**Hand-over after the customer visit: round robot vacuum that also wipes**

The customer supplies floor-care machines to a large appliance manufacturer, which sells them under several names and reopens the price every year. They need a round household robot that sweeps, vacuums and wipes hard floors and short carpet, in homes with pets and long hair. Volume is 100,000 a year. It is a middle-priced product, so every piece must earn its cost. Bought items should be ordinary types with a second source.

What they asked for:

- Passes under furniture 90 mm clear and turns on the spot between chair legs 400 mm apart.
- At most 2.5 kg empty.
- Holds 500 ml of dirt and 200 ml of water. A parked machine must not wet a wooden floor.
- 4,000 Pa suction with the inlet shut.
- 7.4 V system, 15 W in normal use, 1.8 hours on a charge. One charge must cover 100 m².
- Cleans along skirting boards, crosses 15 mm thresholds and stops at stairs.
- Registers furniture ahead with less than 5 N of push.
- Emptied and refilled without tools. Wearing parts and battery changed with a screwdriver at most.
- Household appliance safety to IEC 60335-2-2.

It must use their present dock and adapter: 12 V, 1 A. The dock has two sprung contacts 92 mm apart, which touch 46 mm behind the robot's front edge and work from 10 to 14 mm above the floor. The adapter also plugs in directly, by a 5.5 x 2.1 mm barrel plug. The dock and the remote control signal by infrared.

Our side is the usual appliance set-up: a tool room, moulding of plastics and rubber, presswork, turning, cold heading, spring winding, die casting, extrusion, plating, painting, printing, die cutting, ultrasonic welding, board assembly and final assembly, with catalogue suppliers for motors, cells, bearings and fasteners.

## Design

**What the machine has to carry and push**

Full of water it weighs about 2.2 kg, or 21.6 N. If carpet drags with a fifth of that, the wheels must push 4.3 N. A 20 degree bevel on a threshold asks for 21.6 x sin 20 = 7.4 N. The bin sees a less obvious load: 4,000 Pa over its 152 x 115 mm mouth pulls the cover inward with 70 N.

**Ninety millimetres under the sofa**

A laser turret would be the better navigator, but it adds about 20 mm. The body is 78 mm high, 79 at the lid's finger lip, so a turret would take it to about 98. I navigate by gyroscope and wheel counts, with five infrared boards looking out through a dark window in the bumper.

The body is 320 mm across. Its wheels stand 10 mm behind the centre, so turning on the spot needs a 340 mm circle. Only soft bristles reach further.

**A plain mouth or a roller**

A driven roller lifts more from carpet. It also winds up hair, needs another motor and takes about 50 mm of length. Across a bin 148 mm wide and 44 deep inside, that costs 50 x 148 x 44 = 326 ml. The bin holds about 590 ml, so too little would remain.

I use an open nozzle, 78 x 23 mm inside, with a soft lip behind it. Two side brushes feed it. Their circles of 156 mm leave 34 mm between them, which the mouth covers, and they reach 13 mm beyond the robot's sides for the skirting.

**Bin from above, blower behind**

A drawer at the rear would displace the blower. The bin therefore lifts out through a lid, at the price of a hinge and a large gloss panel. Dirt rises through a 71 x 14 mm throat, past a silicone flap that keeps it in. Air leaves through mesh, HEPA filter, duct, blower, foam and grille. The cover has a frame 12 mm deep against the 70 N and squeezes its foam from 3 to 2 mm.

The blower is a bought brushless unit. Its 52 mm impeller at 30,000 rpm has a rim speed of 82 m/s. With a pressure coefficient of 0.5, that gives 0.5 x 1.2 x 82² = 4,030 Pa. Bars 4 mm apart guard its inlet while the bin is out. Long hair could still pass them, so the fan runs only while a magnet at the bin's rim lies 6 mm from a Hall switch on the main board.

**Wheels that follow the floor**

Rigid wheels would lose the floor whenever the nozzle rides up a sill. Each gearcase is therefore a swinging arm, pivoted on its motor's axis, so the plug of the motor's lead moves only about 8 mm. The wheel can drop 17 mm.

The spring pulls with 7.3 N at 32 mm above the pivot. At the axle, 46.7 mm away, that is 5 N. Fully dropped, about 3 N remains.

A 370-size motor gives 2 mN m at 5,600 rpm. Three 4:1 stages make 64:1, so the 62 mm wheel turns at 87 rpm and the robot runs at 0.28 m/s. After gear losses each wheel has 0.09 N m rated and 0.3 peak. The pair push 5.8 N steadily and 19 N briefly, against the 4.3 and 7.4 N needed. Those are the motors' limits. Where the nozzle rests on a sill, the springs may leave only 3 to 5 N on each tyre, so grip can run out first: 7.4 N would take a friction of 0.74 to 1.2. Stronger springs are to be worked out, then tested.

With half the weight on one wheel, the axle's 3.5 mm end sees 11 N x 6.3 mm, which is 16 MPa. A side force of half that load, at the tyre's 31 mm radius, adds about 40 MPa. Together that is about a quarter of the 205 MPa at which 304 yields, which leaves room for notches and fatigue. Sintered bushes carry the axle.

**Side brushes**

A 500-size motor drives each through 28:1, at 171 rpm and 0.025 N m. That is 0.3 N at the bristle tips. The arms are soft TPU, so they give way at walls. A square drives the brush and one screw keeps it on.

**Water without a pump**

A pump needs a driver, a lead and a wet plug. Instead, four felt wicks feed the cloth, and air enters only through a 1.3 mm tube that ends under water. A bubble needs 4 x 0.072 / 0.0013 = 220 Pa to leave that tube, while the water's head gives about 40. Water should move only as the cloth dries.

The tank floats on two pegs with 0.9 mm of upward play. The cloth carries the tank alone and takes no load off the tyres.

**Touching furniture, stopping at stairs**

The bumper slides 4 mm against two sprung levers, whose flags pass optical switches. Each spring starts at 1.15 N and acts at 23 mm against the lever's 40. Head-on, the pair resist with 1.3 N, rising to 2.1 at full travel.

Three cliff sensors look down, in front and at 60 degrees to each side. The front beam is at least 22 mm ahead of the caster's contact, which leaves 0.08 s at full speed.

**What 100,000 a year asks of the pieces**

Moulding tools pay at this volume. Shells, chassis and bin are ABS, with walls of about 2 mm, 0.6 degrees of draft, and 3 degrees where the mould's halves shut on each other in notches. The wheels' gearcases are glass-filled nylon, to hold the gear centres. The large gears are acetal. One brass pinion serves all four motors: only about 1 mm of metal lies between its tooth roots and the 2 mm bore, and it must grip a knurled shaft. Gaskets, wicks and cloth are die-cut. The scraper plate and charging pads are stamped.

Motors, 18650 cells, pins, screws, O-ring and bushes are ordinary types, which helps in the yearly price talks.

**Supply and wiring**

Four cells, two in series by two in parallel, give 7.4 V and 4.4 Ah, or 32.6 Wh. At 15 W and with 85 % usable, that lasts 1.8 hours. With every motor stalled and the fan at full power the supply carries 5.8 A, close to the 6 A fuse and main switch.

The main board lies over the battery. Wires from the rear pass beside the bin well, outside the air path, and each wheel lead has a free loop. The twin leads of the brush motors, drop switches, speaker and charging inputs use different plug series, so a brush motor's lead cannot go into a charging socket.

**Building and servicing it**

The chassis is filled first: sensors, wheel arms and their housings, brush drives, nozzle, blower, boards and battery. The bin follows, then the finished top with six screws from below, the bumper, brushes, caster and tank. The owner lifts out the bin and pulls off the tank. The caster snaps out, each brush has one screw, and the battery door has two.

**Check against the brief**

- Height and turning: met, 79 mm as drawn, 88 with the taller bin, and 340 mm.
- Mass: met, 2.0 kg empty.
- Dirt: missed in use. The bin holds about 590 ml to the brim, but only about 370 ml lies below the inlet flap, and dirt above that level may hold the flap shut. Bin, inlet and body must grow 9 mm taller, to 88: over 152 cm² that adds 137 ml. The sum of 507 ml counts on dirt lying level, which is to be tested. How deck, lid hinge, duct, blower and bumper follow is to be worked out, and the bin's magnet must stay level with its Hall switch.
- Water: not surely met. The tank holds about 203 ml as drawn, but 0.12 mm less depth takes the spare 3, so it must grow deeper. The floating gap and the sunk cloth tapes take room, so the tank's floor and top are 1.2 mm thick. At 1.5 mm each, the tank would be 0.6 mm shallower inside: over 250 cm² that takes 15 ml and leaves 188.
- Parked machine stays dry: missed on a bare floor, as the cloth lies on it and the wicks keep it wet. A 1 mm waterproof mat is to come in the box and lie under the robot wherever it charges, at the dock or on the adapter's plug; at the dock this puts the pads at 12.6 mm. Where it stops off the mat, it wets the floor until the tank is pulled off. The mat's size is to be worked out and dripping tested; for other stops, a cloth that lifts must be worked out unless the customer agrees to the mat alone.
- Suction: 4,000 Pa by calculation, to be tested.
- Power and running time: 1.8 hours at 15 W, with no margin, and 15 W isn't shown. Fan and electronics take 11.7 W, and the four motors' shafts alone give 3.6 W at rated load. The draw is to be measured; above 15 W, the fan must slow. Full suction shortens the time.
- Area: lanes 160 mm apart at 0.28 m/s cover 100 m² in 0.6 hours; turns are to be tested.
- Skirting boards: the brushes reach them; pick-up is to be tested.
- Thresholds: missed for square edges. The nozzle stands about 7 mm above the floor and relies on ramps, so 15 mm is for bevelled sills only, and that is to be tested with the stronger wheel springs. I must ask the customer whether those are enough.
- Stairs: to be tested going forward, missed in reverse, as nothing looks down at the rear. The controller therefore lets the robot reverse no further than it has just come forward, except to leave the dock, which must stand clear of stairs. A fourth cliff sensor must watch behind the cloth; its place and its lead's way to the main board are to be worked out.
- Contact force: met head-on, 2.1 N from the springs; a blow on the flank is to be tested.
- Dock and adapter: met. The pads are 92 mm apart, 46 mm behind the front edge and 11.6 mm above the floor, and a barrel socket takes the plug. The infrared boards in front also receive the dock and the remote; reception from behind is to be tested.
- Tools: met for bin, tank, cloth, filter, brushes, lip, caster and battery, with a screwdriver at most. Changing a tyre in place is to be tested.
- Safety standard: to be tested. The main switch cuts the drives, wheel-drop switches stop them, and the Hall switch stops the fan when the bin is out, as long hair can pass the bars.
- Second sources: to be confirmed, above all for the blower.
- Price: not costed.

The plain mouth will also leave more in carpet than a roller would. I chose it for the bin volume and for less hair to cut out, but whether it cleans short carpet well enough is to be measured and put to the customer; if not, a roller and its room must be found. Before the robot runs on carpet, the tank must come off, as its cloth would wet the pile.

**What comes next**

1. Work out the taller bin, the deeper tank, the rear cliff sensor and the stronger wheel springs, and draw the mat; the model that follows has none of these yet.
2. Get the customer's answer on sills, mat and carpet.
3. Test, then release, mat included.

design.py (build123d, millimetres) builds the pieces and their assembly, and ends with product, the parts list, where each made piece names the folder of its shop programs. Its other words: bodies: what moves as one, the first standing still; joins: how the copies of a body hold; joints: a tree, each at 0 in the pose drawn; after: joints that move first; stops: copies that meet at the end of a range; couples: gears, screws, belts and cables; followers: pushed along until they touch; rolls: how it runs on the floor; springs: their two ends; cables: drawn only; order: each copy with the way it comes from, and how far; show: about six seconds of the product at work; along: threaded on before the wire is fixed; limbs: a latch, tab or flap that bends as part of its piece; yearly: how many are made in a year; spec: the ratings, loads, sizes and flows of such a product; drives: what moves each axis; tools: tool points with their payload. Part 1 of 4:

FILE: design.py
"""Round robot vacuum and mop, 320 x 78. +y is forward, +x the robot's right, z up from the floor."""

import functools
import math

from build123d import *


SIDES = (1, -1)  # right, left
CUT, KEEP = Mode.SUBTRACT, Mode.INTERSECT
WALL = 2.0
DRAFT = 0.6  # degrees, of moulded walls
SHUT = 3.0  # degrees, of notches and slots, along whose edges the mould's halves shut on each other
COVE, THIN_COVE, RIB_COVE = 1.0, 0.8, 0.5  # radii of inside corners: of walls, of thin walls, of ribs and bosses
LEAD = 0.3  # lead-in of bores and spigots
GAP = 0.2  # running clearance of mouldings
STUB_W, STUB_H = 8.0, 0.5  # room for the stub of a gate

# Thread-forming screws: pilot, clearance hole, boss
S_PILOT, S_CLEAR, S_BOSS = 1.7, 2.4, 5.0  # 2.2 mm
L_PILOT, L_CLEAR, L_BOSS = 2.0, 2.9, 5.6  # 2.6 mm
PIN_D = 2.0  # ISO 2338 pins

# Skin
BODY_R, HEIGHT, SKIRT = 160.0, 78.0, 16.0  # the wall is widest at its foot
SKIN = 2.2
RIM_R, RIM_IN = 158.6, 155.4
GROOVE_R, GROOVE_Z = 152.0, 74.5
TOP_R, TOP_T = 147.0, 2.0
TOP_Z = HEIGHT - TOP_T
DECK_Z = 74.0
DECK_UNDER = DECK_Z - WALL
SHELL_END, BUMPER_END = 5.0, 13.0  # y of the two sides of the bumper gap
SEAM, SEAM_GAP = 60.0, 1.0
STRIP_L, STRIP_W, STRIP_T, STRIP_TAPER = 256.0, 5.0, 1.1, 18.0
STRIP_PEGS, STRIP_PLAY = (-115, -60, 0, 60, 115), 0.5  # the middle peg locates it; the others lie in slots
PILL_W, PILL_L, PILL_Y, KEY_REACH = 13.0, 36.0, 112.0, 10.0  # start key ahead of the middle, home key behind
PILL_Z, PILL_ROCK, PILL_FLANGE = (DECK_Z + TOP_Z) / 2, 3.0, 1.2  # its pivot and its swing each way, which goes past the switches' click
LIP_W, LIP_TOP_W, LIP_L, LIP_RISE, LIP_BACK = 28.0, 20.0, 16.0, 1.0, 1.6

# Grille; the slanting slots' places along the wall are arc lengths from the rear centre, all others are x
GRILLE_TOP, GRILLE_FOOT, GRILLE_TIP = (82.5, 64.5), (88.0, 25.5), (94.5, 42.0)  # x, z
GRILLE_CORNER = 6.0
SLOT_W, SLOT_EDGE, SLOT_Z, SLOT_PITCH = 3.6, 0.4, 32.0, 9.0
LEVEL_SLOT, LEVEL_STEP = 26.0, 4.8  # half length of the lowest, and growth
SLANT_START, SLANT_PITCH, SLANT_ANGLE = 35.0, 10.5, 30.0
SLANT_ROWS, OPEN_SLANTS, BLIND_DEPTH = (3, 3, 3, 3, 2, 1), 2, 1.0
GRILLE_BARBS, GRILLE_RIBS = (-50, -17, 17, 50), (-84, -68, 68, 84)

# Bumper; bearings are degrees from straight ahead
TRAVEL = 4.0
SETBACK = TRAVEL + 0.5  # the fixed front is a slightly smaller circle, set back
SIDE_PLAY = 2.2  # the fixed flanks stand in by this, so that the bumper can rock
FLANGE_R = TOP_R - 1
DECK_R = FLANGE_R - SIDE_PLAY - 0.3
SHOULDER_R, SHOULDER_Z, APRON_Z, LAP_END = 154.6, 71.5, 60.0, 22.0
WINDOW_Z, WINDOW_H, WINDOW_T, WINDOW_BEARING = 50.0, 18.0, 1.3, 67.0
RETAINER_R, RETAINER_SCREW_R, RETAINER_SCREWS = 146.0, 153.4, (-78, -47, -16, 16, 47, 78)
NOTCH_PLAY = {16: 0.7, 47: 1.3, 78: 2.4}  # round each screw's boss, by its bearing
RETAINER_BOSS, RETAINER_SEAT, RAMP_Z = 7.2, 13.9, 15.4  # the ramp reaches above a 15 mm threshold
LEDGES, LEDGE_R, BUMPER_BOSS_Z = (-65, -36, -10, 10, 36, 65), 149.5, 24.0
BUMPER_GATE = 4.0  # under its foot, beside the strip's own gate
PEG_D, PEG_R, PEGS = 4.0, 148.5, (-23, 23)
LEVER_AT, LEVER_Z, LEVER_T, LEVER_HUB, LEVER_POST = (34.0, 131.0), 27.5, 3.0, 8.0, 4.6
NOSE_X, NOSE_R = 74.0, 2.5
RETURN_X, RETURN_Y = 57.0, 116.0
RETURN_D, RETURN_WIRE, RETURN_L, RETURN_FREE, RETURN_COILS = 5.0, 0.4, 14.0, 18.0, 8
OPTO_AT, OPTO_Z, OPTO_LUG = (27.0, 104.0), 21.0, 9.5

# Lid hinge and catch
HINGE_X, HINGE_Y, HINGE_Z, HINGE_W = 95.5, 74.0, 70.0, 17.0
NECK_R, NECK_T, NECK_WEB, NECK_FIN, LEG_Y, KNUCKLE, LID_OPEN = 17.0, 8.0, 3.0, 3.2, 5.4, 4.4, 100.0
LID_RIBS, LID_RIB_Z, LID_RIB_END, STOP_SCREW = (-7.0, 0.0, 7.0), 68.6, -20.0, 13.6
MAGNET_D, MAGNET_T = 6.0, 1.5
MAGNETS = [(s * 45.0, -125.0) for s in SIDES]
PANEL_SCREWS = [(s * x, y) for x, y in ((HINGE_X - STOP_SCREW, SEAM + 3.6), (HINGE_X + STOP_SCREW, SEAM + 3.6), (30.0, 127.0)) for s in SIDES]
PANEL_BOSS_Z = 70.0

# Chassis
CHASSIS_R, FLOOR = 157.3, 14.0
FLOOR_TOP = FLOOR + WALL
TOWERS = [(s * x, y) for x, y in ((149.5, -4.0), (70.0, 100.5), (100.0, -105.0)) for s in SIDES]
TOWER_D, TOWER_Z = 9.8, 62.0
WELL_X, WELL_REAR, WELL_FRONT, WELL_WALL = 79.0, -80.0, 43.0, 2.5
GUIDE_YS, GUIDE_XS, GUIDE_Z = (-66, -17, 26), (55, 66), (50.0, 70.0)  # at the sides; in front and behind; their ramps
PACK_L, PACK_W, PACK_X, PACK_Y = 75.0, 38.0, -2.5, 65.5  # four 18650 cells
PACK_PLUG, PACK_PLUG_L = (39.0, 71.2, 44.0), 24.8  # beside the pack
BAY_X, BAY_W, BAY_Z = 43.5, 39.2, 56.0
DOOR_L, DOOR_W, DOOR_Y, DOOR_SCREW_X = 120.0, 47.0, 67.5, 47.0
PAD_X, PAD_Y, PAD_L, PAD_W, PAD_T, PAD_Z = 46.0, 114.0, 22.0, 16.0, 0.4, 12.0
PAD_FACE, PAD_CORNER = PAD_W - 1, 2.0
TAB_W, TAB_H, TAB_FOLD, TAB_BEND = 6.0, 6.0, 3.0, 0.5  # TAB_H is the height before folding
PORT_BEARING, PORT_R, PORT_W, PORT_TOP = 99.5, 155.2, 28.0, 67.5  # main switch and DC socket
JACK_X, ROCKER_X, PORT_Z, PORT_T = -5.6, 6.3, 58.5, 1.7  # side by side above the wheel housing; the bracket's thickness there
SPEAKER_AT, SPEAKER_Z, SPEAKER_D, SPEAKER_H = (-66.0, -112.0), 23.0, 28.0, 5.0

# Wheels and their gear trains; (module, pinion, wheel) from the motor on
WHEEL_X, WHEEL_Y, WHEEL_D, WHEEL_W = 115.0, -10.0, 62.0, 16.0
RIM_D, TREAD, TREAD_BLOCKS = 56.6, 1.0, 20
TYRE_STRETCH, RIM_KEYS = 0.6, 6  # on the radius, which is 2 per cent; lugs that drive the tyre
WHEEL_STAGES = ((0.5, 10, 40), (0.5, 13, 52), (0.6, 12, 48))
BRUSH_STAGES = ((0.5, 10, 50), (0.5, 10, 56))
SHIFT, BACKLASH = 0.35, 0.06  # profile shift of every pinion; each gear's share of the backlash
GEAR_WEB, SECOND_GATE = 1.6, 6.5  # the web between hub and rim, on which each gear is gated; the radius of the second gear's gate
PINION_L, PINION_BORE, PINION_LEAD = 5.0, 2.0, 0.2  # reamed, for a knurled motor shaft


def stations(stages):
    """Distance of each shaft of a train from the motor's."""
    return [sum(m * (a + b) / 2 for m, a, b in stages[:k]) for k in range(len(stages) + 1)]


_, FIRST_S, SECOND_S, ARM_L = stations(WHEEL_STAGES)
_, IDLER_S, BRUSH_S = stations(BRUSH_STAGES)
ARM_X, ARM_DIP, ARM_DROP = 124.5, 3.0, 22.0
PIVOT_Y = WHEEL_Y + ARM_L * math.cos(math.radians(ARM_DIP))
PIVOT_Z = WHEEL_D / 2 + ARM_L * math.sin(math.radians(ARM_DIP))
CASE_H, CASE_WALL, CASE_NOSE, CASE_TAIL = 10.5, 1.8, 14.6, 17.4
CASE_SCREWS, PIN_SEAT = ((-12.0, 0), (36.0, 14.8), (36.0, -14.8)), 0.7
SLEEVE_D, SLEEVE_L, TRUNNION_D = 28.4, 24.0, 8.0
HORN_W, HORN_T, HORN_L = 5.0, 3.0, 33.0
AXLE_D, AXLE_END_D, BUSH_D, BUSH_L = 4.0, 3.5, 8.0, 4.0
BUSH_SEAT = BUSH_D - 0.04  # half a per cent tight, which filled nylon bears
BUSH_Z = (-1.8, 10.0)  # along the axle from the gearcase's inboard face
AXLE_Z = (-11.5, -3.2, 8.8, 9.8, 13.8)  # tip, shoulder, collar from and to, end
WHEEL_MOTOR, BRUSH_MOTOR = (24.4, 30.8), (32.0, 19.5)  # cans
MOTOR_SHAFT, MOTOR_BOSS, MOTOR_SCREW, MOTOR_TAB = 2.0, 6.0, 8.5, 8.0
ENCODER_GAP, ENCODER_T, DISC_GAP = 1.4, 1.0, 4.4  # behind the can
BAY_IN, BAY_STEP, BAY_OUT = 104.2, 125.5, 140.3  # x of the wheel opening
BAY_REAR, BAY_KNEE, BAY_FRONT = -47.0, -33.0, 52.2  # y
ARM_PLAY = 0.4  # at each thrust face, beyond the housing's draft
ROOF_Z, HOOD_Z, EAR_Z = 49.4, 64.0, 25.0
HOUSING_SCREWS = ((96.8, -40.0), (133.5, -40.5), (106.0, 59.0))
SPRING_X, HOOK_Y, HOOK_T, HORN_NOTCH = ARM_X + CASE_H - HORN_T / 2, -24.0, 4.6, 0.8
SPRING_D, SPRING_WIRE, SPRING_COILS = 7.0, 0.7, 36  # 7.3 N as fitted, which is 5 N at the tyre
SPRING_FREE = (SPRING_COILS + 1) * SPRING_WIRE + 2 * (SPRING_D - 2 * SPRING_WIRE)  # inside its hooks
DROP_X, DROP_FREE, DROP_PRESSED, DROP_PITCH = 137.4, 12.5, 9.0, 6.5  # wheel-drop switch

# Side brushes
BRUSH_AT, BRUSH_R, HUB_D, HUB_Z, HUB_BRIM = (95.0, 85.0), 78.0, 26.0, (4.0, 12.6), 7.0
ARM_R, ARM_SWEEP, ARM_CLOCK = 32.0, 7.0, 22.0  # where the tufts start; how far the arms curve; arms to the square
ARM_T, ARM_KNEE, DROOP = 3.6, 22.0, 13.0  # beyond the knee, arm and tuft slope toward the floor
TUFT_H, TUFT_W, TUFT_IN = 1.6, 3.2, 7.0  # a tuft at its root, and its length inside the arm
TUFT_L = BRUSH_R - ARM_R + TUFT_IN
TUFT_Z = HUB_BRIM - (ARM_R - TUFT_IN - ARM_KNEE) * math.tan(math.radians(DROOP))
TUFT_BEND = TUFT_H / 2 + (TUFT_L * math.sin(math.radians(DROOP)) - TUFT_Z) / math.cos(math.radians(DROOP))  # how far the floor lifts its tip
FELT_T, FELT_GAP = 1.5, 1.45  # the felt only wipes
BOX_ANGLE, BOX_Z, BOX_TOP, BOX_R, BOX_EAR = 38.0, 18.5, 29.0, 16.6, 18.5
JOURNAL_D, SQUARE, SQUARE_END, HUB_SEAT = 8.0, 5.4, 7.6, 6.3

# Caster
CASTER_Y, TRAIL, ROLLER_D, ROLLER_W = 115.0, 6.0, 18.0, 16.0
FORK_R, FORK_Z, FORK_TOP, SOCKET_TOP, STEM_D, ROLLER_PIN = 18.5, 20.5, 26.5, 34.5, 4.0, 20.0
SEAT_LIP, SEAT_SLIT, SLIT_TOP = 0.1, 1.0, 17.5  # the lips under the roller's pin, and the slit that lets them spring
RING_BORE, RING_CORD, RING_Z = 3.2, 0.8, SOCKET_TOP + 0.6  # the O-ring by which the stem snaps in

# Nozzle and scraper
MOUTH_W, MOUTH_REAR, MOUTH_FRONT, NOZZLE_Z = 82.0, 15.0, 38.0, 8.0
THROAT_W, THROAT_L, THROAT_Y, THROAT_Z = 71.0, 14.0, 26.0, 19.0
SCRAPER = ((43.5, 3.5), (69.0, 29.0), (66.0, 35.0), (60.5, 34.0), (43.0, 16.5), (39.5, 13.0))  # right half
SCRAPER_SCREWS = ((-58.0, 24.8), (-33.0, 8.2), (0.0, 8.2), (33.0, 8.2), (58.0, 24.8))
SCRAPER_T, BLADE_T, BLADE_W, BLADE_BOSS, CHEEK_END = 0.8, 1.2, 78.0, 4.4, 31.0
SUNK_HEAD, SUNK_HOLE = 3.8, 2.9  # ISO 7050, 2.2 mm
MOUTH_RAMP, WING_RAMP, RAMP_TOP = (30.0, 43.3), (36.0, 47.5), 13.3  # y from foot to top of the slopes that ride up thresholds

# Bin, filters and blower
BIN_X, BIN_REAR, BIN_FRONT, BIN_Z, BIN_TOP, BIN_WALL = 75.5, -75.0, 39.5, 21.0, 67.0, 1.6
BIN_KEY_Y, BIN_KEY_Z = 8.0, 42.0  # fins that let the bin in one way round only
SEAL_T, SEAL_GAP = 3.0, 2.0  # the foam seals inside the bin, free and squeezed
COVER_Z, COVER_TOP, COVER_FRAME = BIN_TOP + SEAL_GAP, TOP_Z - 0.5, 12.0  # its plate, its upper ribs, the depth of those below
COVER_HINGE_X, COVER_HINGE_Y, EYE_D, EYE_T, COVER_OPEN = 52.0, -77.9, 4.4, 4.0, 182.0
CHIMNEY_Z, FLAP_PEGS, FLAP_PEG_Y, FLAP_ROOT = 47.0, (-25, 25), 35.6, 33.8
TRAY_L, TRAY_Z, TRAY_WALL, HEPA_T, MESH_T = 40.0, 48.0, 1.4, 8.0, 0.5
HEPA_Z, HEPA_INSET = TRAY_Z + TRAY_WALL + MESH_T, 3.6
OUTLET_W, OUTLET_Z, COLLAR, OUTLET_RIM = 70.0, 58.0, 2.0, 5.0
HANDLE_W, HANDLE_L, HANDLE_Y, HANDLE_Z = 100.0, 36.0, -20.0, 73.3  # its pins lie over the bin's centre of mass
LATCH, CLIP, CLIP_Y = (21.5, 16.0), (14.0, 11.0), -54.0  # width and length of the cover's latch and of the tray's clips
CATCH, CATCH_W, THUMB = 1.3, 6.0, 3.0  # their lugs, and how far their tips stand off the wall
FAN_Y, FAN_R, FAN_Z, FAN_INLET, FAN_FOOT = -114.0, 31.0, (18.8, 30.3, 53.3), 30.0, 40.0
DUCT_Z, DUCT_TOP, DUCT_R, DUCT_MOUTH = 56.0, 71.0, 23.0, -77.4
IMPELLER_R, GUARD_D, GUARD_BAR, GUARD_PITCH = 26.0, 33.0, 1.2, 5.2
DUCT_SCREWS = [(s * 41.0, -96.0) for s in SIDES]
FOAM_X, FOAM_Y, FOAM_TOP = (35.0, 47.0), (-146.0, -122.0), 54.0

# Tank and cloth; the rear edge stays under the body's overhang
CLOTH_X, CLOTH_FRONT, CLOTH_STEP, CLOTH_WING, CLOTH_REAR = 99.0, 1.0, -52.0, 144.0, -141.0
CLOTH_R = (CLOTH_WING ** 2 + (CLOTH_STEP - CLOTH_REAR) ** 2) / (2 * (CLOTH_STEP - CLOTH_REAR))
CLOTH_T, BINDING = 2.0, 3.5  # the pile is drawn as the floor presses it
TANK_Z, TANK_RIM, TANK_WALL, TANK_INSET, DIRECTOR = CLOTH_T, 11.5, 1.5, 1.5, 0.4  # the tank lies on its cloth
TANK_PLATE = 1.2  # its floor and top, thinner than its walls for the sake of the water
TANK_TOP = TANK_RIM + DIRECTOR + TANK_PLATE
TANK_PEGS = [(s * 91.0, -56.0) for s in SIDES]  # near the middle of the tank's weight
TANK_PEG_D, BEAD_D, BEAD_Z = 4.8, 5.7, 20.0  # the pegs slide in their grommets; the beads snap through them
GRIP_W, GRIP_L, GRIP_Z = 30.0, 6.0, 6.5  # finger tab behind the cloth
WICKS, WICK_D, WICK_T, WICK_Z = [(x, -40.0) for x in (-75, -25, 25, 75)], 8.0, 3.0, 1.6
FILLER, FILLER_D, FILLER_Z, BLEED_D = (62.0, -100.0), 12.0, TANK_TOP + 3.5, 1.3
TAPE_L, TAPE_W, HOOK_TAPE, LOOP_TAPE = 60.0, 10.0, 0.8, 1.2  # thicknesses as mated
TAPES = [*[Pos(x, -8.5) for x in (-62, 0, 62)], *[Pos(s * 98, -61.5) for s in SIDES],  # along the leading edges and round the rear
         *[Pos(0, CLOTH_REAR + CLOTH_R) * Rot(0, 0, a) * Pos(0, 14 - CLOTH_R) for a in (-28, 0, 28)]]

# Boards
BOARD_T, BOARD_CORNER = 1.6, 1.5
MAIN_L, MAIN_W, MAIN_Y, MAIN_Z = 120.0, 56.0, 75.0, 60.5
MAIN_HOLES = [(s * 47.5, y) for y in (-23.0, 23.0) for s in SIDES]
KEY_L, KEY_W, KEY_Z, KEY_HOLE_X, SWITCH_H = 30.0, 34.0, 66.8, 11.0, 5.0
KEY_STROKE = 0.6  # a switch's travel and the stack's tolerance, both drawn as room under its button
EYE_BEARINGS, EYE_R, EYE_Z, EYE_L, EYE_W, EYE_BACK = (-60, -30, 0, 30, 60), 131.5, 46.0, 24.0, 16.0, 3.5
CLIFF_BEARINGS, CLIFF_R, CLIFF_Z, CLIFF_L, CLIFF_W, CLIFF_HOLE_X = (-60, 0, 60), 143.0, 28.4, 34.0, 10.0, 13.8
LENS_L, LENS_W, LENS_Z = 19.0, 8.0, FLOOR + 0.3  # the foot of a cliff sensor's holder
PANE_X, PANE_W, PANE_T, PRISM = (3.2, 7.6), 4.4, 1.2, 30.0  # its two windows; the prisms make the beams cross at the floor
SHADE_XS, SHADE_Y, SHADE_H, SHADE_T = (-11.8, -4.2, 4.2, 11.8), (6.3, 20.5), 10.1, 1.2  # walls round the three parts of an obstacle board
ENCODER_W, ENCODER_SPAN = 22.0, (-12.0, 22.0)
SIDE_SOCKETS = {"jack": -23.5, "speaker": -23.7, "power": -13.0, "brush": -2.5, "wheel": 7.6, "drop": 17.7}  # y on the main board
FRONT_SOCKETS = {"battery": 31.0, "pads": 18.5, "bumper": (11.0, -14.0), "obstacle": -1.5, "cliff": -23.0, "button": -33.5}  # x
KEY_SOCKET, EYE_SOCKET = -9.5, (-7.5, 1.4)
PLUG_Z, FINE_PLUG_Z, LANE_X = 64.7, 63.7, 84.0  # where wires enter the sockets, and pass the bin well


# ---------------------------------------------------------------- shared features

def tan(degrees):
    return math.tan(math.radians(degrees))


def wall_r(z):
    """Outer radius of the wall at height z."""
    return BODY_R - (BODY_R - RIM_R) * (z - SKIRT) / (HEIGHT - SKIRT)


def bearing(degrees, r=0.0, z=0.0):
    """A place on the rim, clockwise from straight ahead, whose +y points outward."""
    return Rot(0, 0, -degrees) * Pos(0, r, z)


def both(points):
    """A half outline and its mirror image in x."""
    return [*points, *[(-x, y) for x, y in reversed(points)]]


def outline(points, r=0.0):
    """Sketch of a polygon with corner radius r."""
    with BuildSketch() as sketch:
        add(Face(Wire.make_polygon(points if sum(a[0] * b[1] - a[1] * b[0] for a, b in zip(points, [*points[1:], points[0]])) > 0 else points[::-1])))
        if r:
            fillet(sketch.vertices(), r)
    return sketch.sketch


def rect(x0, x1, y0, y1, r=0.0):
    return outline([(x0, y0), (x1, y0), (x1, y1), (x0, y1)], r)


def prism(sketch, z0, z1, draft=DRAFT):
    """A sketch extruded from z0 to z1, narrowing by the draft as it goes."""
    solids = []
    for face in sketch.faces():
        solid = Solid.extrude(face.moved(Pos(0, 0, z0)), (0, 0, z1 - z0))
        sides = [f for f in solid.faces() if abs(f.normal_at().Z) < 1e-6]
        solids.append(solid.draft(sides, Plane((0, 0, z0), z_dir=(0, 0, z1 - z0)), draft) if draft else solid)
    return solids[0] if len(solids) == 1 else Compound(solids)


def spun(profile):
    """An (r, z) profile revolved about z."""
    return Solid.revolve(Face(Wire.make_polygon([(r, 0, z) for r, z in profile])), 360, Axis.Z)


def edges_at(shape, z):
    """The edges that lie on the level z."""
    return shape.edges().filter_by(lambda edge: all(abs(edge.position_at(t).Z - z) < 1e-4 for t in (0, 0.5, 1)))


def rounded(solid, z, r):
    """A solid whose edges on the level z are rounded: an outside corner, or the inside corner of the pocket that it cuts."""
    return solid.fillet(r, edges_at(solid, z)) if r else solid


def rooted(solid, z, r):
    """A wall, rib or boss that stands on the level z or hangs from it, with a fillet all round its root."""
    if not r:
        return solid
    ground = Solid.make_cylinder(2 * BODY_R, WALL, Plane((0, 0, z), z_dir=(0, 0, z - solid.center().Z)))
    both = ground.fuse(solid)
    return both.fillet(r, edges_at(both, z).sort_by(SortBy.LENGTH)[:-1]).cut(ground)


def wall_rib(tip, wall, t, z0, z1):
    """A rib t thick from x = tip to a drafted wall, with a fillet on both sides; its sizes hold at its foot z0."""
    face = Pos(wall, 0, z0) * Rot(0, DRAFT - 90, 0)
    rib = split(prism(rect(tip, wall + WALL, -t / 2, t / 2), z0, z1 + 1).moved(face.inverse()), Plane.XY, mode=Mode.PRIVATE).solid()
    return split(rooted(rib, 0, RIB_COVE).moved(face), Plane.XY.offset(z1), Keep.BOTTOM, mode=Mode.PRIVATE).solid()


def taper(sketch, z0, z1, draft=DRAFT, mode=Mode.ADD, root=0.0, end=0.0):
    """root and end: the radii of a fillet round the root z0, and of the edges at the end z1."""
    add(rooted(rounded(prism(sketch, z0, z1, draft), z1, end), z0, root), mode=mode)


def block(x0, x1, y0, y1, z0, z1, r=0.0, draft=DRAFT, mode=Mode.ADD, root=0.0, end=0.0):
    """A rib, pad or pocket with its root at z0."""
    taper(rect(x0, x1, y0, y1, r), z0, z1, draft, mode, root, end)


def post(d, z0, z1, draft=DRAFT, lead=0.0, root=0.0, end=0.0):
    """A round boss, d across at its root z0, with a chamfered or rounded tip."""
    tip, back = d / 2 - abs(z1 - z0) * tan(draft), math.copysign(lead, z1 - z0)
    boss = spun([(0, z0), (d / 2, z0), *([(tip, z1 - back)] if lead else []), (tip - lead, z1), (0, z1)])
    add(rooted(rounded(boss, z1, end), z0, root))


def bore(d, z0, z1, draft=0.0, lead=LEAD, end=0.0):
    """A hole, d across at its mouth z0, with a lead-in; end: the radius round its floor."""
    r, into = d / 2 - abs(z1 - z0) * tan(draft), math.copysign(lead, z1 - z0)
    add(rounded(spun([(0, z0), (d / 2 + lead, z0), *([(d / 2, z0 + into)] if lead else []), (r, z1), (0, z1)]), z1, end), mode=CUT)


def screw_boss(z0, z1, depth=6.0, d=S_BOSS, pilot=S_PILOT, root=0.0):
    """A boss from z0 to z1 with a pilot hole for a thread-forming screw."""
    post(d + 2 * abs(z1 - z0) * tan(DRAFT), z0, z1, root=root)
    bore(pilot, z1, z1 - math.copysign(depth, z1 - z0))


def tall_boss(top, foot=FLOOR_TOP):
    """A screw boss on the chassis, cored from below."""
    screw_boss(foot, top, d=L_BOSS, root=RIB_COVE if foot == FLOOR_TOP else 0)
    bore(4, foot - WALL, top - 7.5, DRAFT, 0)


def toothed(module, teeth, shift):
    """Sketch of a 20 degree involute gear. A pinion has a tooth on +x, a wheel a gap on -x."""
    pitch, pressure = module * teeth / 2, math.radians(20)
    base, tip, root = pitch * math.cos(pressure), pitch + module * (1 + shift), pitch - module * (1.25 - shift)
    involute = lambda a: math.tan(a) - a
    half = lambda r: (module * (math.pi / 2 + 2 * shift * math.tan(pressure)) - BACKLASH) / (2 * pitch) + involute(pressure) - involute(math.acos(min(base / r, 1)))
    at = lambda r, a: (r * math.cos(a), r * math.sin(a))
    low, step, edges = max(base, root), 2 * math.pi / teeth, []
    flank = (low, low + 0.4 * (tip - low), tip)
    for k in range(teeth):
        a = k * step + (0 if shift > 0 else math.pi + step / 2)
        for s in SIDES:
            edges.append(Edge.make_three_point_arc(*[at(r, a + s * half(r)) for r in flank]))
            if low > root:
                edges.append(Edge.make_line(at(root, a + s * half(low)), at(low, a + s * half(low))))
        edges.append(Edge.make_line(at(tip, a - half(tip)), at(tip, a + half(tip))))
        edges.append(Edge.make_line(at(root, a + half(low)), at(root, a + step - half(low))))
    return Face(Wire(edges))


# ---------------------------------------------------------------- shell, grille, lid and panel

def rim_line(r_end, z_end):
    """The outer wall, the rim's land and its round groove, which rises again to (r_end, z_end)."""
    Polyline((BODY_R, SKIRT), (wall_r(HEIGHT - 0.5), HEIGHT - 0.5), (RIM_R - 0.4, HEIGHT), (RIM_IN, HEIGHT), (RIM_IN - 0.3, GROOVE_Z + 2.4))
    RadiusArc((RIM_IN - 0.3, GROOVE_Z + 2.4), (GROOVE_R, GROOVE_Z), 3)
    Line((GROOVE_R, GROOVE_Z), (r_end, z_end))


def wall_cone(inset, z0=SKIRT, z1=DECK_UNDER):
    """All that lies more than inset inside the outer wall."""
    return spun([(0, z0), (wall_r(z0) - inset, z0), (wall_r(z1) - inset, z1), (0, z1)])


def along_y(sketch, y0, y1):
    """An (x, z) sketch extruded from y0 to y1."""
    return Compound([Solid.extrude((Plane.XZ.offset(-y0) * face), (0, y1 - y0, 0)) for face in sketch.faces()])


def along_x(sketch, x0, x1):
    """A (y, z) sketch extruded from x0 to x1."""
    return Compound([Solid.extrude((Plane.YZ.offset(x0) * face), (x1 - x0, 0, 0)) for face in sketch.faces()])


def grille_outline(margin=0.0):
    with BuildSketch() as sketch:
        add(outline(both([GRILLE_FOOT, GRILLE_TIP, GRILLE_TOP]), GRILLE_CORNER))
        if margin:
            offset(amount=margin)
    return sketch.sketch


def grille_opening():
    return along_y(grille_outline(GAP), -BODY_R - 40, -100).cut(wall_cone(SKIN))


def pill(margin=0.0):
    with BuildSketch() as sketch:
        with Locations((0, PILL_Y)):
            SlotOverall(PILL_L + 2 * margin, PILL_W + 2 * margin, rotation=90)
    return sketch.sketch


def saddle_slots():
    """The slots in which the lid's hinge pins lie."""
    return [prism(rect(s * HINGE_X - 14.6, s * HINGE_X + 14.6, HINGE_Y - 1.3, HINGE_Y + 1.3), DECK_Z, HINGE_Z - 1.1, SHUT) for s in SIDES]


def rib_troughs():
    """The troughs in the deck that take the lid's ribs."""
    half, floor = HINGE_W / 2 + 0.3, LID_RIB_Z - 0.4
    return [rounded(prism(rect(s * HINGE_X - half, s * HINGE_X + half, LID_RIB_END - 2, HINGE_Y - NECK_R - NECK_T - 1), DECK_Z, floor, SHUT), floor, THIN_COVE) for s in SIDES]


def wall_notches():
    """The opening under the apron, through which the sensors look out, and the notch for switch and socket."""
    port = prism(rect(-PORT_W / 2 - 0.7, PORT_W / 2 + 0.7, PORT_R - 4, BODY_R + 3), SKIRT, PORT_TOP + GAP, SHUT)
    return [prism(rect(-200, 200, LAP_END, 200), SKIRT, APRON_Z, SHUT), bearing(PORT_BEARING) * port]


def front_half(r):
    """The front of a circle that is set back by the bumper's travel."""
    with BuildSketch() as sketch:
        with Locations((0, -SETBACK)):
            Circle(r)
        add(rect(-200, 200, 0, 200), mode=KEEP)
    return sketch.sketch


@functools.cache
def shell_skin():
    """The upper shell as one solid: rear wall and rim, and the set-back front that the bumper hides."""
    with BuildPart() as skin:
        with BuildSketch(Plane.XZ) as section:
            with BuildLine():
                rim_line(FLANGE_R, TOP_Z - 0.4)
                Polyline((FLANGE_R, TOP_Z - 0.4), (FLANGE_R - 0.3, TOP_Z), (FLANGE_R - 2, TOP_Z), (FLANGE_R - 2.3, DECK_Z), (0, DECK_Z), (0, SKIRT), (BODY_R, SKIRT))
            make_face()
            fillet(section.vertices().sort_by_distance((FLANGE_R - 2.3, DECK_Z))[0], THIN_COVE)
        revolve(axis=Axis.Z)
        block(-200, 200, SHELL_END, 200, HEIGHT, SKIRT, mode=CUT)
        taper(front_half(SHOULDER_R), SKIRT, SHOULDER_Z)
        taper(front_half(DECK_R), SHOULDER_Z, DECK_Z, 0, root=COVE)
    return skin.part


def make_upper_shell():
    room = wall_cone(SKIN) & prism(rect(-200, 200, -200, SHELL_END - 2), SKIRT, DECK_UNDER)
    with BuildPart() as shell:
        add(shell_skin())
        add(room.fillet(COVE, room.edges().filter_by(lambda edge: edge.center().Z > SKIRT + 1)), mode=CUT)
        taper(front_half(SHOULDER_R - WALL), SKIRT, SHOULDER_Z - WALL, mode=CUT, end=COVE)
        taper(front_half(DECK_R - WALL), SHOULDER_Z - WALL, DECK_UNDER, 0, CUT, end=COVE)
        add(wall_notches(), mode=CUT)
        # grille opening, and the ribs that the grille seats on
        for x in GRILLE_RIBS:
            y = -math.sqrt(wall_r(DECK_UNDER) ** 2 - x * x)
            add(prism(rect(x - 1.1, x + 1.1, y - 4, y + 7), DECK_UNDER, SKIRT + 7.5) & wall_cone(SKIN - 0.5))
        add(grille_opening(), mode=CUT)
        # bin opening, whose rear edge shields the outlet's gasket, with notches for the bin's hinges; screw bosses
        block(-WELL_X - 0.6, WELL_X + 0.6, BIN_REAR - 0.9, WELL_FRONT + 0.6, DECK_UNDER, DECK_Z, 6, -8, CUT)
        with Locations(*[(s * COVER_HINGE_X, 0) for s in SIDES]):
            block(-EYE_T - 2, EYE_T + 2, WELL_REAR - 0.6, BIN_REAR + 3, DECK_UNDER, DECK_Z, 1.5, -8, CUT)
        with Locations(*TOWERS):
            screw_boss(DECK_UNDER, TOWER_Z, 9, L_BOSS, L_PILOT)
        with Locations(*PANEL_SCREWS):
            post(S_BOSS + 4, DECK_UNDER, PANEL_BOSS_Z - 1.8)
            bore(S_BOSS + 0.6, DECK_Z, PANEL_BOSS_Z, DRAFT)
            bore(S_CLEAR, PANEL_BOSS_Z, PANEL_BOSS_Z - 2, lead=0)
        with Locations(*[(s * KEY_HOLE_X, PILL_Y) for s in SIDES]):
            screw_boss(DECK_UNDER, KEY_Z + BOARD_T)
        taper(pill(-1.2), DECK_Z, DECK_UNDER, 0, CUT)
        # hinge saddles and magnet pockets
        with Locations(*[(s * HINGE_X, HINGE_Y) for s in SIDES]):
            block(-16, 16, -3, 3, DECK_UNDER, HINGE_Z - 3)
            slot, rear = HINGE_W / 2 + 0.3, -NECK_R - NECK_T - 2.5
            block(-slot - 1.8, slot + 1.8, LID_RIB_END - HINGE_Y - 4, rear, DECK_UNDER, LID_RIB_Z - 2.1, root=THIN_COVE)
            block(-slot, slot, rear, LEG_Y + 0.8, DECK_Z, HINGE_Z - 4, draft=-DRAFT, mode=CUT)
        add([*saddle_slots(), *rib_troughs()], mode=CUT)
        with Locations(*MAGNETS):
            post(MAGNET_D + 3.5, DECK_UNDER, DECK_UNDER - 1.2)
            bore(MAGNET_D + 0.1, DECK_Z, DECK_Z - MAGNET_T)
        for s in SIDES:  # stiffening ribs under the deck
            block(s * 56 - 0.6, s * 56 + 0.6, -140, WELL_REAR - 6, DECK_UNDER, DECK_UNDER - 3, root=RIB_COVE)
            block(*sorted((s * 86, s * 140)), -58.6, -57.4, DECK_UNDER, DECK_UNDER - 3, root=RIB_COVE)
            x, y, z = spot(drop_switch(s), -1.9, 1.5)  # a fin keeps the drop switch on its pegs
            block(x - 1.2, x + 1.2, y - 1.75, y + 1.75, DECK_UNDER, z + 3)
    return shell.part


def make_grille():
    x_of = lambda arc: wall_r(SLOT_Z) * math.sin(arc / wall_r(SLOT_Z))
    with BuildSketch() as through:
        for row in range(4):
            with Locations((0, SLOT_Z + row * SLOT_PITCH)):
                SlotCenterToCenter(2 * (LEVEL_SLOT + row * LEVEL_STEP), SLOT_W)
    slants = []
    for k, rows in enumerate(SLANT_ROWS):
        arc, rise = SLANT_START + k * SLANT_PITCH, rows * SLOT_PITCH
        foot, head = Vector(x_of(arc), SLOT_Z), Vector(x_of(arc + rise * tan(SLANT_ANGLE)), SLOT_Z + rise)
        with BuildSketch() as pair:
            SlotCenterPoint((foot + head) / 2, head, SLOT_W - 0.3)
            mirror(about=Plane.YZ)
        slants.append(along_y(pair.sketch, -BODY_R - 5, -100).solids())
    with BuildPart() as grille:
        add(along_y(grille_outline(), -BODY_R - 5, -100))
        add(wall_cone(0), mode=KEEP)
        add(wall_cone(SKIN), mode=CUT)
        add([along_y(through.sketch, -BODY_R - 5, -100), *[slot for pair in slants[:OPEN_SLANTS] for slot in pair]], mode=CUT)
        add([slot.cut(wall_cone(BLIND_DEPTH)) for pair in slants[OPEN_SLANTS:] for slot in pair], mode=CUT)
        face = max(grille.faces().filter_by(GeomType.CONE), key=lambda f: len(f.inner_wires()))
        chamfer([edge for wire in face.inner_wires() for edge in wire.edges()], SLOT_EDGE)
        for x in GRILLE_BARBS:  # barbs that catch behind the wall
            for z, way in ((GRILLE_TOP[1], 1), (GRILLE_FOOT[1], -1)):
                y = -math.sqrt((wall_r(z) - SKIN) ** 2 - x * x)
                barb = outline([(y - 2, z - way * 1.5), (y - 2, z + way * 0.65), (y + 1.2, z + way * 0.65), (y + 2.6, z - way * 0.3), (y + 2.6, z - way * 1.5)])
                add(along_x(barb, x - 2.5, x + 2.5) & wall_cone(SKIN))
    return grille.part


def strip_outline(margin=0.0):
    """The silver strip: straight at the seam, its rear edge sweeping up to the tips."""
    front, tip = SEAM - SEAM_GAP / 2 + 0.1 + 5 * margin, STRIP_L / 2 + 4 * margin
    rear, knee = SEAM - STRIP_W - 0.4 - margin, STRIP_L / 2 - STRIP_TAPER
    with BuildSketch() as sketch:
        with BuildLine():
            Polyline((0, front), (tip, front), (tip, SEAM - 1.6))
            Bezier((tip, SEAM - 1.6), (tip - 3, rear), (knee, rear))
            Line((knee, rear), (0, rear))
            mirror(about=Plane.YZ)
        make_face()
    return sketch.sketch


def make_silver_strip():
    with BuildPart() as strip:
        taper(strip_outline(), HEIGHT - STRIP_T, HEIGHT + 0.1, 0)
        with Locations(*[(x, SEAM - 3.2) for x in STRIP_PEGS]):
            post(1.8, HEIGHT - STRIP_T, TOP_Z, 0, 0.2)
    return strip.part


def neck_room(side):
    """The drafted room of one gooseneck."""
    return prism(rect(side * HINGE_X - HINGE_W / 2, side * HINGE_X + HINGE_W / 2, HINGE_Y - 35, HINGE_Y + LEG_Y), TOP_Z, HINGE_Z - 30, SHUT)


def neck_notch(side):
    """The notch in the lid's edge above a gooseneck."""
    return prism(rect(side * HINGE_X - HINGE_W / 2, side * HINGE_X + HINGE_W / 2, HINGE_Y - NECK_R - 0.1, HINGE_Y + LEG_Y), TOP_Z, HEIGHT, -SHUT)


def hinge_holes():
    return [Solid.make_cylinder(PIN_D / 2 - 0.015, 100, Plane((s * (HINGE_X - HINGE_W), HINGE_Y, HINGE_Z), z_dir=(s, 0, 0))) for s in SIDES]


def finger_ramp(z):
    """The wedge by which the lid's rear edge lifts above the level z."""
    rows = ((-TOP_R - 1, LIP_W / 2 + 1.5, LIP_TOP_W / 2, LIP_RISE + 0.15), (-TOP_R + LIP_L, LIP_TOP_W / 2 + 1, LIP_TOP_W / 2, -0.02))
    return Solid.make_loft([Wire.make_polygon([(-foot, y, z - 0.1), (foot, y, z - 0.1), (top, y, z + rise), (-top, y, z + rise)]) for y, foot, top, rise in rows], ruled=True)


def make_lid():
    front, outer = SEAM - SEAM_GAP / 2 - 0.1, NECK_R + NECK_T
    with BuildSketch() as neck:  # about the hinge's axis
        Circle(outer)
        Circle(NECK_R, mode=CUT)
        add(rect(-outer, LEG_Y + 1, -outer, 0), mode=KEEP)
        add(outline([(-outer, 0), (-NECK_R, 0), (-NECK_R - 0.1, TOP_Z - HINGE_Z), (-outer - 1.5, TOP_Z - HINGE_Z)]))
        add(outline([(-KNUCKLE / 2 - 0.2, -NECK_R - 1), (LEG_Y + 1, -NECK_R - 1), (LEG_Y + 1, -9), (KNUCKLE / 2, 1), (1, 2.2), (-1, 2.2), (-KNUCKLE / 2, 1)]))
    with BuildSketch() as web:  # what stays between the neck's three fins
        Circle(NECK_R + NECK_WEB)
        add(rect(-outer, 1, -outer, 0), mode=KEEP)
        add(outline([(-NECK_R - NECK_WEB, 0), (1, 0), (1, 10), (-NECK_R - NECK_WEB - 0.3, 10)]))
        add(outline([(0.8, -NECK_R - NECK_WEB), (1.2, -8), (LEG_Y + 2, -8), (LEG_Y + 2, 10), (0.8, 10)]))
    rib = outline([(LID_RIB_END, TOP_Z), (LID_RIB_END, TOP_Z - 1), (HINGE_Y - outer - 12, LID_RIB_Z), (HINGE_Y - outer + 2, LID_RIB_Z), (HINGE_Y - outer + 2, TOP_Z)])
    with BuildPart() as lid:
        with BuildSketch(Plane.XY.offset(TOP_Z)):
            Circle(TOP_R)
            add(rect(-200, 200, -200, front), mode=KEEP)
        extrude(amount=TOP_T)
        chamfer(lid.faces().sort_by(Axis.Z)[-1].edges().filter_by(GeomType.CIRCLE), 0.5)
        # finger lip with its arrow
        add(finger_ramp(HEIGHT) & Solid.make_cylinder(TOP_R - 0.5, 2 * HEIGHT))
        add(finger_ramp(TOP_Z), mode=CUT)
        block(-30, 30, -TOP_R - 5, -TOP_R + LIP_BACK, TOP_Z - 1, HEIGHT + 2, draft=0, mode=CUT)
        taper(outline([(-2.2, -TOP_R + 5.6), (2.2, -TOP_R + 5.6), (0, -TOP_R + 9.2)]), HEIGHT, HEIGHT + LIP_RISE + 0.05, 0)
        # ribs and magnet seats
        with BuildSketch(Plane.XY.offset(TOP_Z)):
            Circle(FLANGE_R - 6)
            Circle(FLANGE_R - 7.2, mode=CUT)
            add(rect(-200, 200, -200, SEAM - 10), mode=KEEP)
            add(rect(-LIP_W, LIP_W, -200, 0), mode=CUT)
            add(rect(-130, 130, SEAM - 11.2, SEAM - 10))
            for s in SIDES:
                add(rect(s * HINGE_X - 0.6, s * HINGE_X + 0.6, -101.5, SEAM - 10.5))
        extrude(amount=DECK_Z + 0.3 - TOP_Z)
        block(-WELL_X, WELL_X, SEAM - 7, SEAM - 1.6, TOP_Z, TOP_Z - STRIP_T)  # keeps the wall whole under the strip
        with Locations(*MAGNETS):
            post(MAGNET_D + 2.6, TOP_Z, TOP_Z - MAGNET_T)
            bore(MAGNET_D + 0.1, TOP_Z - MAGNET_T, TOP_Z, lead=0.2)
        # goosenecks, each under a notch that the strip hides
        for s in SIDES:
            solid, kept = (along_x(sketch.sketch.moved(Pos(HINGE_Y, HINGE_Z)), s * HINGE_X - HINGE_W, s * HINGE_X + HINGE_W) for sketch in (neck, web))
            pockets = [prism(rect(*sorted((s * HINGE_X + t * (NECK_FIN / 2 - 0.5), s * HINGE_X + t * (HINGE_W / 2 - NECK_FIN))), 0, 100), HINGE_Z - outer - 1, TOP_Z + 1).cut(kept) for t in SIDES]
            add((solid & neck_room(s)).cut(*pockets))
            add([along_x(rib, -200, 200) & prism(rect(s * HINGE_X + x - 0.7, s * HINGE_X + x + 0.7, -100, 100), TOP_Z, LID_RIB_Z) for x in LID_RIBS])
            add(neck_notch(s), mode=CUT)
        add(hinge_holes(), mode=CUT)
        taper(strip_outline(0.1), HEIGHT - STRIP_T, HEIGHT, 0, CUT)
        for x in STRIP_PEGS:
            half = 0.95 + STRIP_PLAY * bool(x)
            block(x - half, x + half, SEAM - 4.15, SEAM - 2.25, TOP_Z - STRIP_T, HEIGHT - STRIP_T, 0.8, -3, CUT)
    return lid.part


def make_front_panel():
    rear, beyond = SEAM + SEAM_GAP / 2, math.radians(LID_OPEN - 90)
    stop = HINGE_Z + (KNUCKLE / 2 + 0.15 + (HINGE_Y - rear) * math.sin(beyond)) / math.cos(beyond)
    lug, bridge = (outline([(rear, TOP_Z), (rear, z), (rear + 2.5, z - 2.5 * math.tan(beyond)), (rear + 5, stop - 0.6), (rear + 5.4, TOP_Z)]) for z in (stop, stop + GAP))
    with BuildPart() as panel:
        with BuildSketch(Plane.XY.offset(TOP_Z)):
            Circle(TOP_R)
            add(rect(-200, 200, rear, 200), mode=KEEP)
        extrude(amount=TOP_T)
        chamfer(panel.faces().sort_by(Axis.Z)[-1].edges(), 0.4)
        taper(pill(GAP), TOP_Z, HEIGHT, 0, CUT)
        # bosses, a rib that stands on the deck, pin keepers and the lid's stops
        with Locations(*PANEL_SCREWS):
            screw_boss(TOP_Z, PANEL_BOSS_Z, 5.6)
        with BuildSketch(Plane.XY.offset(TOP_Z)):
            with Locations((0, -SETBACK)):
                Circle(DECK_R - 0.3)
                Circle(DECK_R - 1.5, mode=CUT)
            add(rect(-200, 200, rear + 1, 200), mode=KEEP)
            add(rect(-80, 80, rear + 1, rear + 2.2))
        extrude(amount=DECK_Z - TOP_Z)
        with Locations(*[(s * HINGE_X, 0) for s in SIDES]):
            add(along_x(bridge, -HINGE_W / 2 + 4, HINGE_W / 2 - 4))  # ties the two stops together, and stays clear of the neck
            for s in SIDES:
                add(along_x(lug, s * (HINGE_W / 2 - 4), s * (STOP_SCREW - 1.6)))
                block(s * 11.8 - 2, s * 11.8 + 2, HINGE_Y - 0.9, HINGE_Y + 0.9, TOP_Z, HINGE_Z + 1.1)
    return panel.part

def make_button_cap():  # a rocker: each end works a switch of its own
    under, top = PILL_Z - PILL_FLANGE / 2, PILL_Z + PILL_FLANGE / 2
    reach = (TOP_Z - top) / tan(PILL_ROCK)
    with BuildPart() as cap:
        taper(pill(), PILL_Z, HEIGHT + 0.3, 0)
        chamfer(cap.faces().sort_by(Axis.Z)[-1].edges(), 0.3)
        # flange and trunnions lie between deck and panel; the flange ends the swing
        taper(pill(1.2) & rect(-PILL_W, PILL_W, PILL_Y - reach, PILL_Y + reach), under, top, 0)
        add(Solid.make_cylinder((TOP_Z - DECK_Z - 0.1) / 2, PILL_W + 6, Plane((-PILL_W / 2 - 3, PILL_Y, PILL_Z), z_dir=(1, 0, 0))))
        taper(pill(-1.4), PILL_Z, DECK_UNDER, 0.5)
        taper(pill(-2.8), DECK_UNDER, HEIGHT - 1.4, mode=CUT)
        with Locations(*[(0, PILL_Y + s * KEY_REACH) for s in SIDES]):
            post(3, HEIGHT - 1.4, KEY_Z + BOARD_T + SWITCH_H)
        with Locations((0, PILL_Y)):  # light guide over the lamps
            post(3, HEIGHT - 1.4, DECK_UNDER)
    return cap.part


# ---------------------------------------------------------------- bumper

def bumper_room():
    """The inside of the bumper; the underside of its flange rises toward the middle."""
    room = spun([(0, SKIRT), (BODY_R - SKIN, SKIRT), (wall_r(DECK_UNDER) - SKIN, DECK_UNDER - 0.1), (FLANGE_R, TOP_Z - 2.3), (0, TOP_Z - 2.3)])
    return rounded(room, DECK_UNDER - 0.1, COVE)


def window_band(inset, margin):
    """The wall's outer layer, inset deep, over the infrared window and margin beyond it."""
    low, high, angle = WINDOW_Z - WINDOW_H / 2 - margin, WINDOW_Z + WINDOW_H / 2 + margin, WINDOW_BEARING + math.degrees(margin / BODY_R)
    out, lean = 1.0 if margin else 0.0, tan(2)
    section = Face(Wire.make_polygon([(wall_r(low) - inset, 0, low + inset * lean), (wall_r(low) + out, 0, low - out * lean), (wall_r(high) + out, 0, high + out * lean), (wall_r(high) - inset, 0, high - inset * lean)]))
    return Solid.revolve(section.rotate(Axis.Z, 90 - angle), 2 * angle, Axis.Z)


def make_bumper():
    with BuildPart() as bumper:
        with BuildSketch(Plane.XZ):
            with BuildLine():
                rim_line(FLANGE_R, TOP_Z - 0.4)
                Polyline((FLANGE_R, TOP_Z - 0.4), (FLANGE_R, SKIRT), (BODY_R, SKIRT))
            make_face()
        revolve(axis=Axis.Z)
        add(bumper_room(), mode=CUT)
        block(-200, 200, -200, BUMPER_END, HEIGHT, SKIRT, mode=CUT)
        add(window_band(WINDOW_T, 0.1), mode=CUT)
        add(window_band(SKIN + 1, -3), mode=CUT)
        sill = WINDOW_Z - WINDOW_H / 2
        block(-STUB_W / 2, STUB_W / 2, wall_r(sill) - WINDOW_T, BODY_R, sill + 1, sill - STUB_H, draft=0, mode=CUT)  # room for the stub of the window's gate
        with Locations(*[bearing(a, RETAINER_SCREW_R) for a in RETAINER_SCREWS]):
            post(S_BOSS, BUMPER_BOSS_Z, SKIRT)
            block(-0.8, 0.8, 1.5, BODY_R - RETAINER_SCREW_R - 1.5, BUMPER_BOSS_Z, SKIRT + 0.5)
            bore(S_PILOT, SKIRT, BUMPER_BOSS_Z - 1.6)
        with Locations(*[bearing(a) for a in LEDGES]):  # ribs that ride on the chassis
            block(-0.8, 0.8, LEDGE_R, BODY_R - 1.5, BUMPER_BOSS_Z, FLOOR_TOP + 0.05)
    return bumper.part


def make_infrared_window():
    with BuildPart() as window:
        add(window_band(WINDOW_T, 0))
    return window.part


def stub_notch():
    """Room in the strip for the stub of the bumper's gate."""
    return prism(rect(-STUB_W / 2, STUB_W / 2, BODY_R - 2 * WALL, BODY_R + WALL), SKIRT, SKIRT - STUB_H, SHUT).moved(bearing(BUMPER_GATE))


def make_bumper_strip():
    top, rim = FLOOR - GAP, BODY_R - GAP
    with BuildPart() as strip:
        with BuildSketch(Plane.XZ):  # the chamfer rides up thresholds
            Polygon((RETAINER_R, top - WALL), (rim - RAMP_Z + top - WALL, top - WALL), (rim, RAMP_Z), (rim, SKIRT), (rim - WALL, SKIRT), (rim - WALL - 0.05, top + 1.2), (rim - WALL - 1.3, top), (RETAINER_R, top), align=None)
        revolve(axis=Axis.Z)
        block(-200, 200, -200, BUMPER_END, SKIRT, top - WALL, draft=0, mode=CUT)
        with Locations(*[bearing(a, CLIFF_R) for a in CLIFF_BEARINGS]):
            block(-LENS_L / 2 - 4, LENS_L / 2 + 4, -10, LENS_W / 2 + TRAVEL, top - WALL, top, 3, 0, CUT)
        with Locations(*[bearing(a, RETAINER_SCREW_R) for a in RETAINER_SCREWS]):
            post(RETAINER_BOSS, top, SKIRT)
            bore(S_BOSS - 0.4, top - WALL, RETAINER_SEAT, lead=0)
            bore(S_CLEAR, RETAINER_SEAT, SKIRT, lead=0)
        with Locations(*[bearing(a, PEG_R) for a in PEGS]):
            post(PEG_D, top, FLOOR_TOP + 0.6, 0, LEAD)
        add(stub_notch(), mode=CUT)
    return strip.part


def make_bumper_lever():  # about its pivot; the left one is the same piece turned over
    x0, y0 = LEVER_AT
    reach = wall_r(LEVER_Z + LEVER_T / 2) - SKIN - NOSE_R
    nose = (NOSE_X - x0, math.sqrt(reach ** 2 - NOSE_X ** 2) - y0)
    seat, flag = (RETURN_X - x0, RETURN_Y + RETURN_L - y0), OPTO_AT[1] - y0
    with BuildPart() as lever:
        with BuildSketch():
            add(outline([(0, -3), (seat[0] - 4, seat[1]), (seat[0] + 4, seat[1]), (nose[0], nose[1] - 2), (nose[0], nose[1] + 1), (0, 3)]))
            with Locations(nose):
                Circle(NOSE_R)
            add(outline([(seat[0] - 1.3, seat[1] + 1), (seat[0] - 1.3, seat[1] - 2), (seat[0] - 0.8, seat[1] - 3), (seat[0] + 0.8, seat[1] - 3), (seat[0] + 1.3, seat[1] - 2), (seat[0] + 1.3, seat[1] + 1)]))
            add(outline([(-2, 0), (2, 0), (3, flag - 0.7), (-6, flag - 0.7), (-6, flag + 0.7), (0.5, flag + 0.7)]))
        extrude(amount=LEVER_T / 2, both=True)
        for s in SIDES:
            post(LEVER_HUB, 0, s * LEVER_HUB / 2)
        for s in SIDES:
            bore(LEVER_POST + 0.3, s * LEVER_HUB / 2, 0, DRAFT)
    return lever.part


def coil(d, wire, length):
    """A coil spring, drawn as a tube of its fitted length and without its end coils or hooks"""
    with BuildPart() as spring:
        with BuildSketch():
            Circle(d / 2)
            Circle(d / 2 - wire, mode=CUT)
        extrude(amount=length)
    return spring.part


def make_bumper_spring():
    return coil(RETURN_D, RETURN_WIRE, RETURN_L)


# ---------------------------------------------------------------- chassis

def mirrored(points):
    return [(s * x, y) for s in SIDES for x, y in points]


def spot(place, x=0.0, y=0.0, z=0.0):
    """Where a point of a placed piece lies in the product."""
    return tuple((place * Pos(x, y, z)).position)


def brush_box(side):
    """A brush gearbox's place: its motor's axis, with +x toward the brush."""
    return Pos(side * BRUSH_AT[0], BRUSH_AT[1]) * Rot(0, 0, 90 - side * (90 - BOX_ANGLE)) * Pos(-BRUSH_S, 0)


def box_ears():
    return [spot(brush_box(s), IDLER_S, t * BOX_EAR)[:2] for s in SIDES for t in SIDES]


def bay_room():
    """The inside of the battery bay."""
    return rounded(prism(rect(-BAY_X, BAY_X, PACK_Y - BAY_W / 2, PACK_Y + BAY_W / 2, 2), FLOOR_TOP, BAY_Z), BAY_Z, COVE)


def lead_notch():
    """Where the pack's lead leaves the bay."""
    x, _, z = PACK_PLUG
    return prism(rect(x - 4, x + 1.3, PACK_Y + BAY_W / 2 - 4, PACK_Y + BAY_W / 2 + 5), z - 5, BAY_Z + WALL, -SHUT)


def port_holes():
    """Cut-outs for the 5.5 x 2.1 socket (M8) and the 15 x 10.5 rocker (13.5 x 8.5)."""
    with BuildSketch() as sketch:
        with Locations((JACK_X, PORT_Z)):
            Circle(4.1)
        with Locations((ROCKER_X, PORT_Z)):
            Rectangle(8.6, 13.6)
    return along_y(sketch.sketch, PORT_R - 2.4, PORT_R + 60).moved(bearing(PORT_BEARING))


def bin_guide(face, wall):
    """A rib from the well's wall to the bin's face, both measured along +x, with a long ramp on top."""
    knee, top = GUIDE_Z
    side = outline([(face, FLOOR_TOP), (wall + 1, FLOOR_TOP), (wall + 1, top), (wall + 0.7, top), (face + (knee - FLOOR_TOP) * tan(DRAFT), knee)])
    return along_y(side, -2, 2) & wall_rib(face - 1, wall, 2.2, FLOOR_TOP, top)


def wells():
    """The bin well with its guides and rests, and the battery bay ahead of it."""
    with BuildPart() as part:
        block(-WELL_X - WELL_WALL, WELL_X + WELL_WALL, WELL_REAR - WELL_WALL, WELL_FRONT + WELL_WALL, FLOOR_TOP, DECK_UNDER - GAP, 8.5, root=COVE)
        block(-DOOR_L / 2 - WALL, DOOR_L / 2 + WALL, WELL_FRONT + 0.5, DOOR_Y + DOOR_W / 2 + WALL, FLOOR_TOP, FLOOR_TOP + WALL, 6, 0, root=COVE)
        block(-BAY_X - WALL, BAY_X + WALL, WELL_FRONT + GAP, PACK_Y + BAY_W / 2 + WALL, FLOOR_TOP + WALL, BAY_Z + WALL, 2, root=COVE)
        for s in SIDES:  # webs to the main board's rear bosses
            block(*sorted((s * (BAY_X + 1), s * (BAY_X + 4.6))), WELL_FRONT + 1, MAIN_Y + MAIN_HOLES[0][1] - 1, FLOOR_TOP + WALL, BAY_Z + WALL)
        add(rounded(prism(rect(-WELL_X, WELL_X, WELL_REAR, WELL_FRONT, 6), FLOOR_TOP, DECK_UNDER, -DRAFT), FLOOR_TOP, COVE), mode=CUT)
        fillet(edges_at(part, BAY_Z + WALL).sort_by(Axis.Y)[0], COVE)
        add([bay_room(), lead_notch()], mode=CUT)
        block(-OUTLET_W / 2 - OUTLET_RIM - 1, OUTLET_W / 2 + OUTLET_RIM + 1, WELL_REAR - 5, WELL_REAR + 2, OUTLET_Z - OUTLET_RIM - 0.5, DECK_UNDER, draft=-DRAFT, mode=CUT)  # for the duct
        with Locations(*mirrored([(DOOR_SCREW_X, DOOR_Y)])):
            post(S_BOSS, FLOOR_TOP + WALL, FLOOR_TOP + 7)
            bore(S_PILOT, FLOOR_TOP, FLOOR_TOP + 5.5)
        with Locations(*[(x, MAIN_Y + y) for x, y in MAIN_HOLES if y < 0]):
            tall_boss(MAIN_Z, FLOOR_TOP + WALL)
        guides, rests, wrong_way = [], [], BIN_REAR + BIN_FRONT - BIN_KEY_Y
        stop = wall_rib(BIN_X + 1, WELL_X, 5, FLOOR_TOP, GUIDE_Z[0])  # stops a bin that is turned round
        for s in SIDES:
            guides += [Pos(0, y) * Rot(0, 0, 90 - s * 90) * bin_guide(BIN_X + 0.35, WELL_X) for y in GUIDE_YS]
            guides.append(Pos(s * GUIDE_XS[0], 0) * Rot(0, 0, 90) * bin_guide(BIN_FRONT + 0.05, WELL_FRONT))  # holds the bin against the outlet's gasket
            guides.append(Pos(s * GUIDE_XS[1], 0) * Rot(0, 0, -90) * bin_guide(0.35 - BIN_REAR, -WELL_REAR))
            guides.append(Pos(0, wrong_way) * Rot(0, 0, 90 - s * 90) * stop)
            rests += [rect(*sorted((s * (BIN_X - 10), s * WELL_X)), y - 0.7, y + 0.7) for y in GUIDE_YS]
            rests.append(rect(s * 20 - 0.7, s * 20 + 0.7, WELL_REAR - 1, THROAT_Y - 14))
            for y in (-42, 2):  # these keep the wires in their lane
                block(*sorted((s * (LANE_X + 2.4), s * (LANE_X + 4.4))), y - 2.5, y + 2.5, FLOOR_TOP, BIN_Z + 14)
        add(guides + [rooted(prism(rib, FLOOR_TOP, BIN_Z), FLOOR_TOP, RIB_COVE) for rib in rests])
    return part.part


def drive_mounts():
    """Saddles of the wheel arms' pivots, and the bosses of the wheel housings and brush gearboxes."""
    with BuildPart() as part:
        for s in SIDES:
            for x0, x1, d, half in ((BAY_IN - WALL, BAY_IN - 0.1, SLEEVE_D, 11.0), (BAY_OUT + 0.1, BAY_OUT + WALL, TRUNNION_D, 3.4)):
                seat = Solid.make_cylinder(d / 2 + 0.1, 10, Plane((s * x0 - 5, PIVOT_Y, PIVOT_Z), z_dir=(1, 0, 0)))
                add(prism(rect(*sorted((s * x0, s * x1)), PIVOT_Y - half, PIVOT_Y + half), FLOOR_TOP, PIVOT_Z - math.sqrt((d / 2) ** 2 - (half - 1) ** 2)).cut(seat))
        with Locations(*mirrored(HOUSING_SCREWS)):
            screw_boss(FLOOR_TOP, EAR_Z, 9, L_BOSS, L_PILOT, RIB_COVE)
        with Locations(*box_ears()):
            screw_boss(FLOOR_TOP, BOX_TOP - WALL, 7, L_BOSS, L_PILOT)
    return part.part
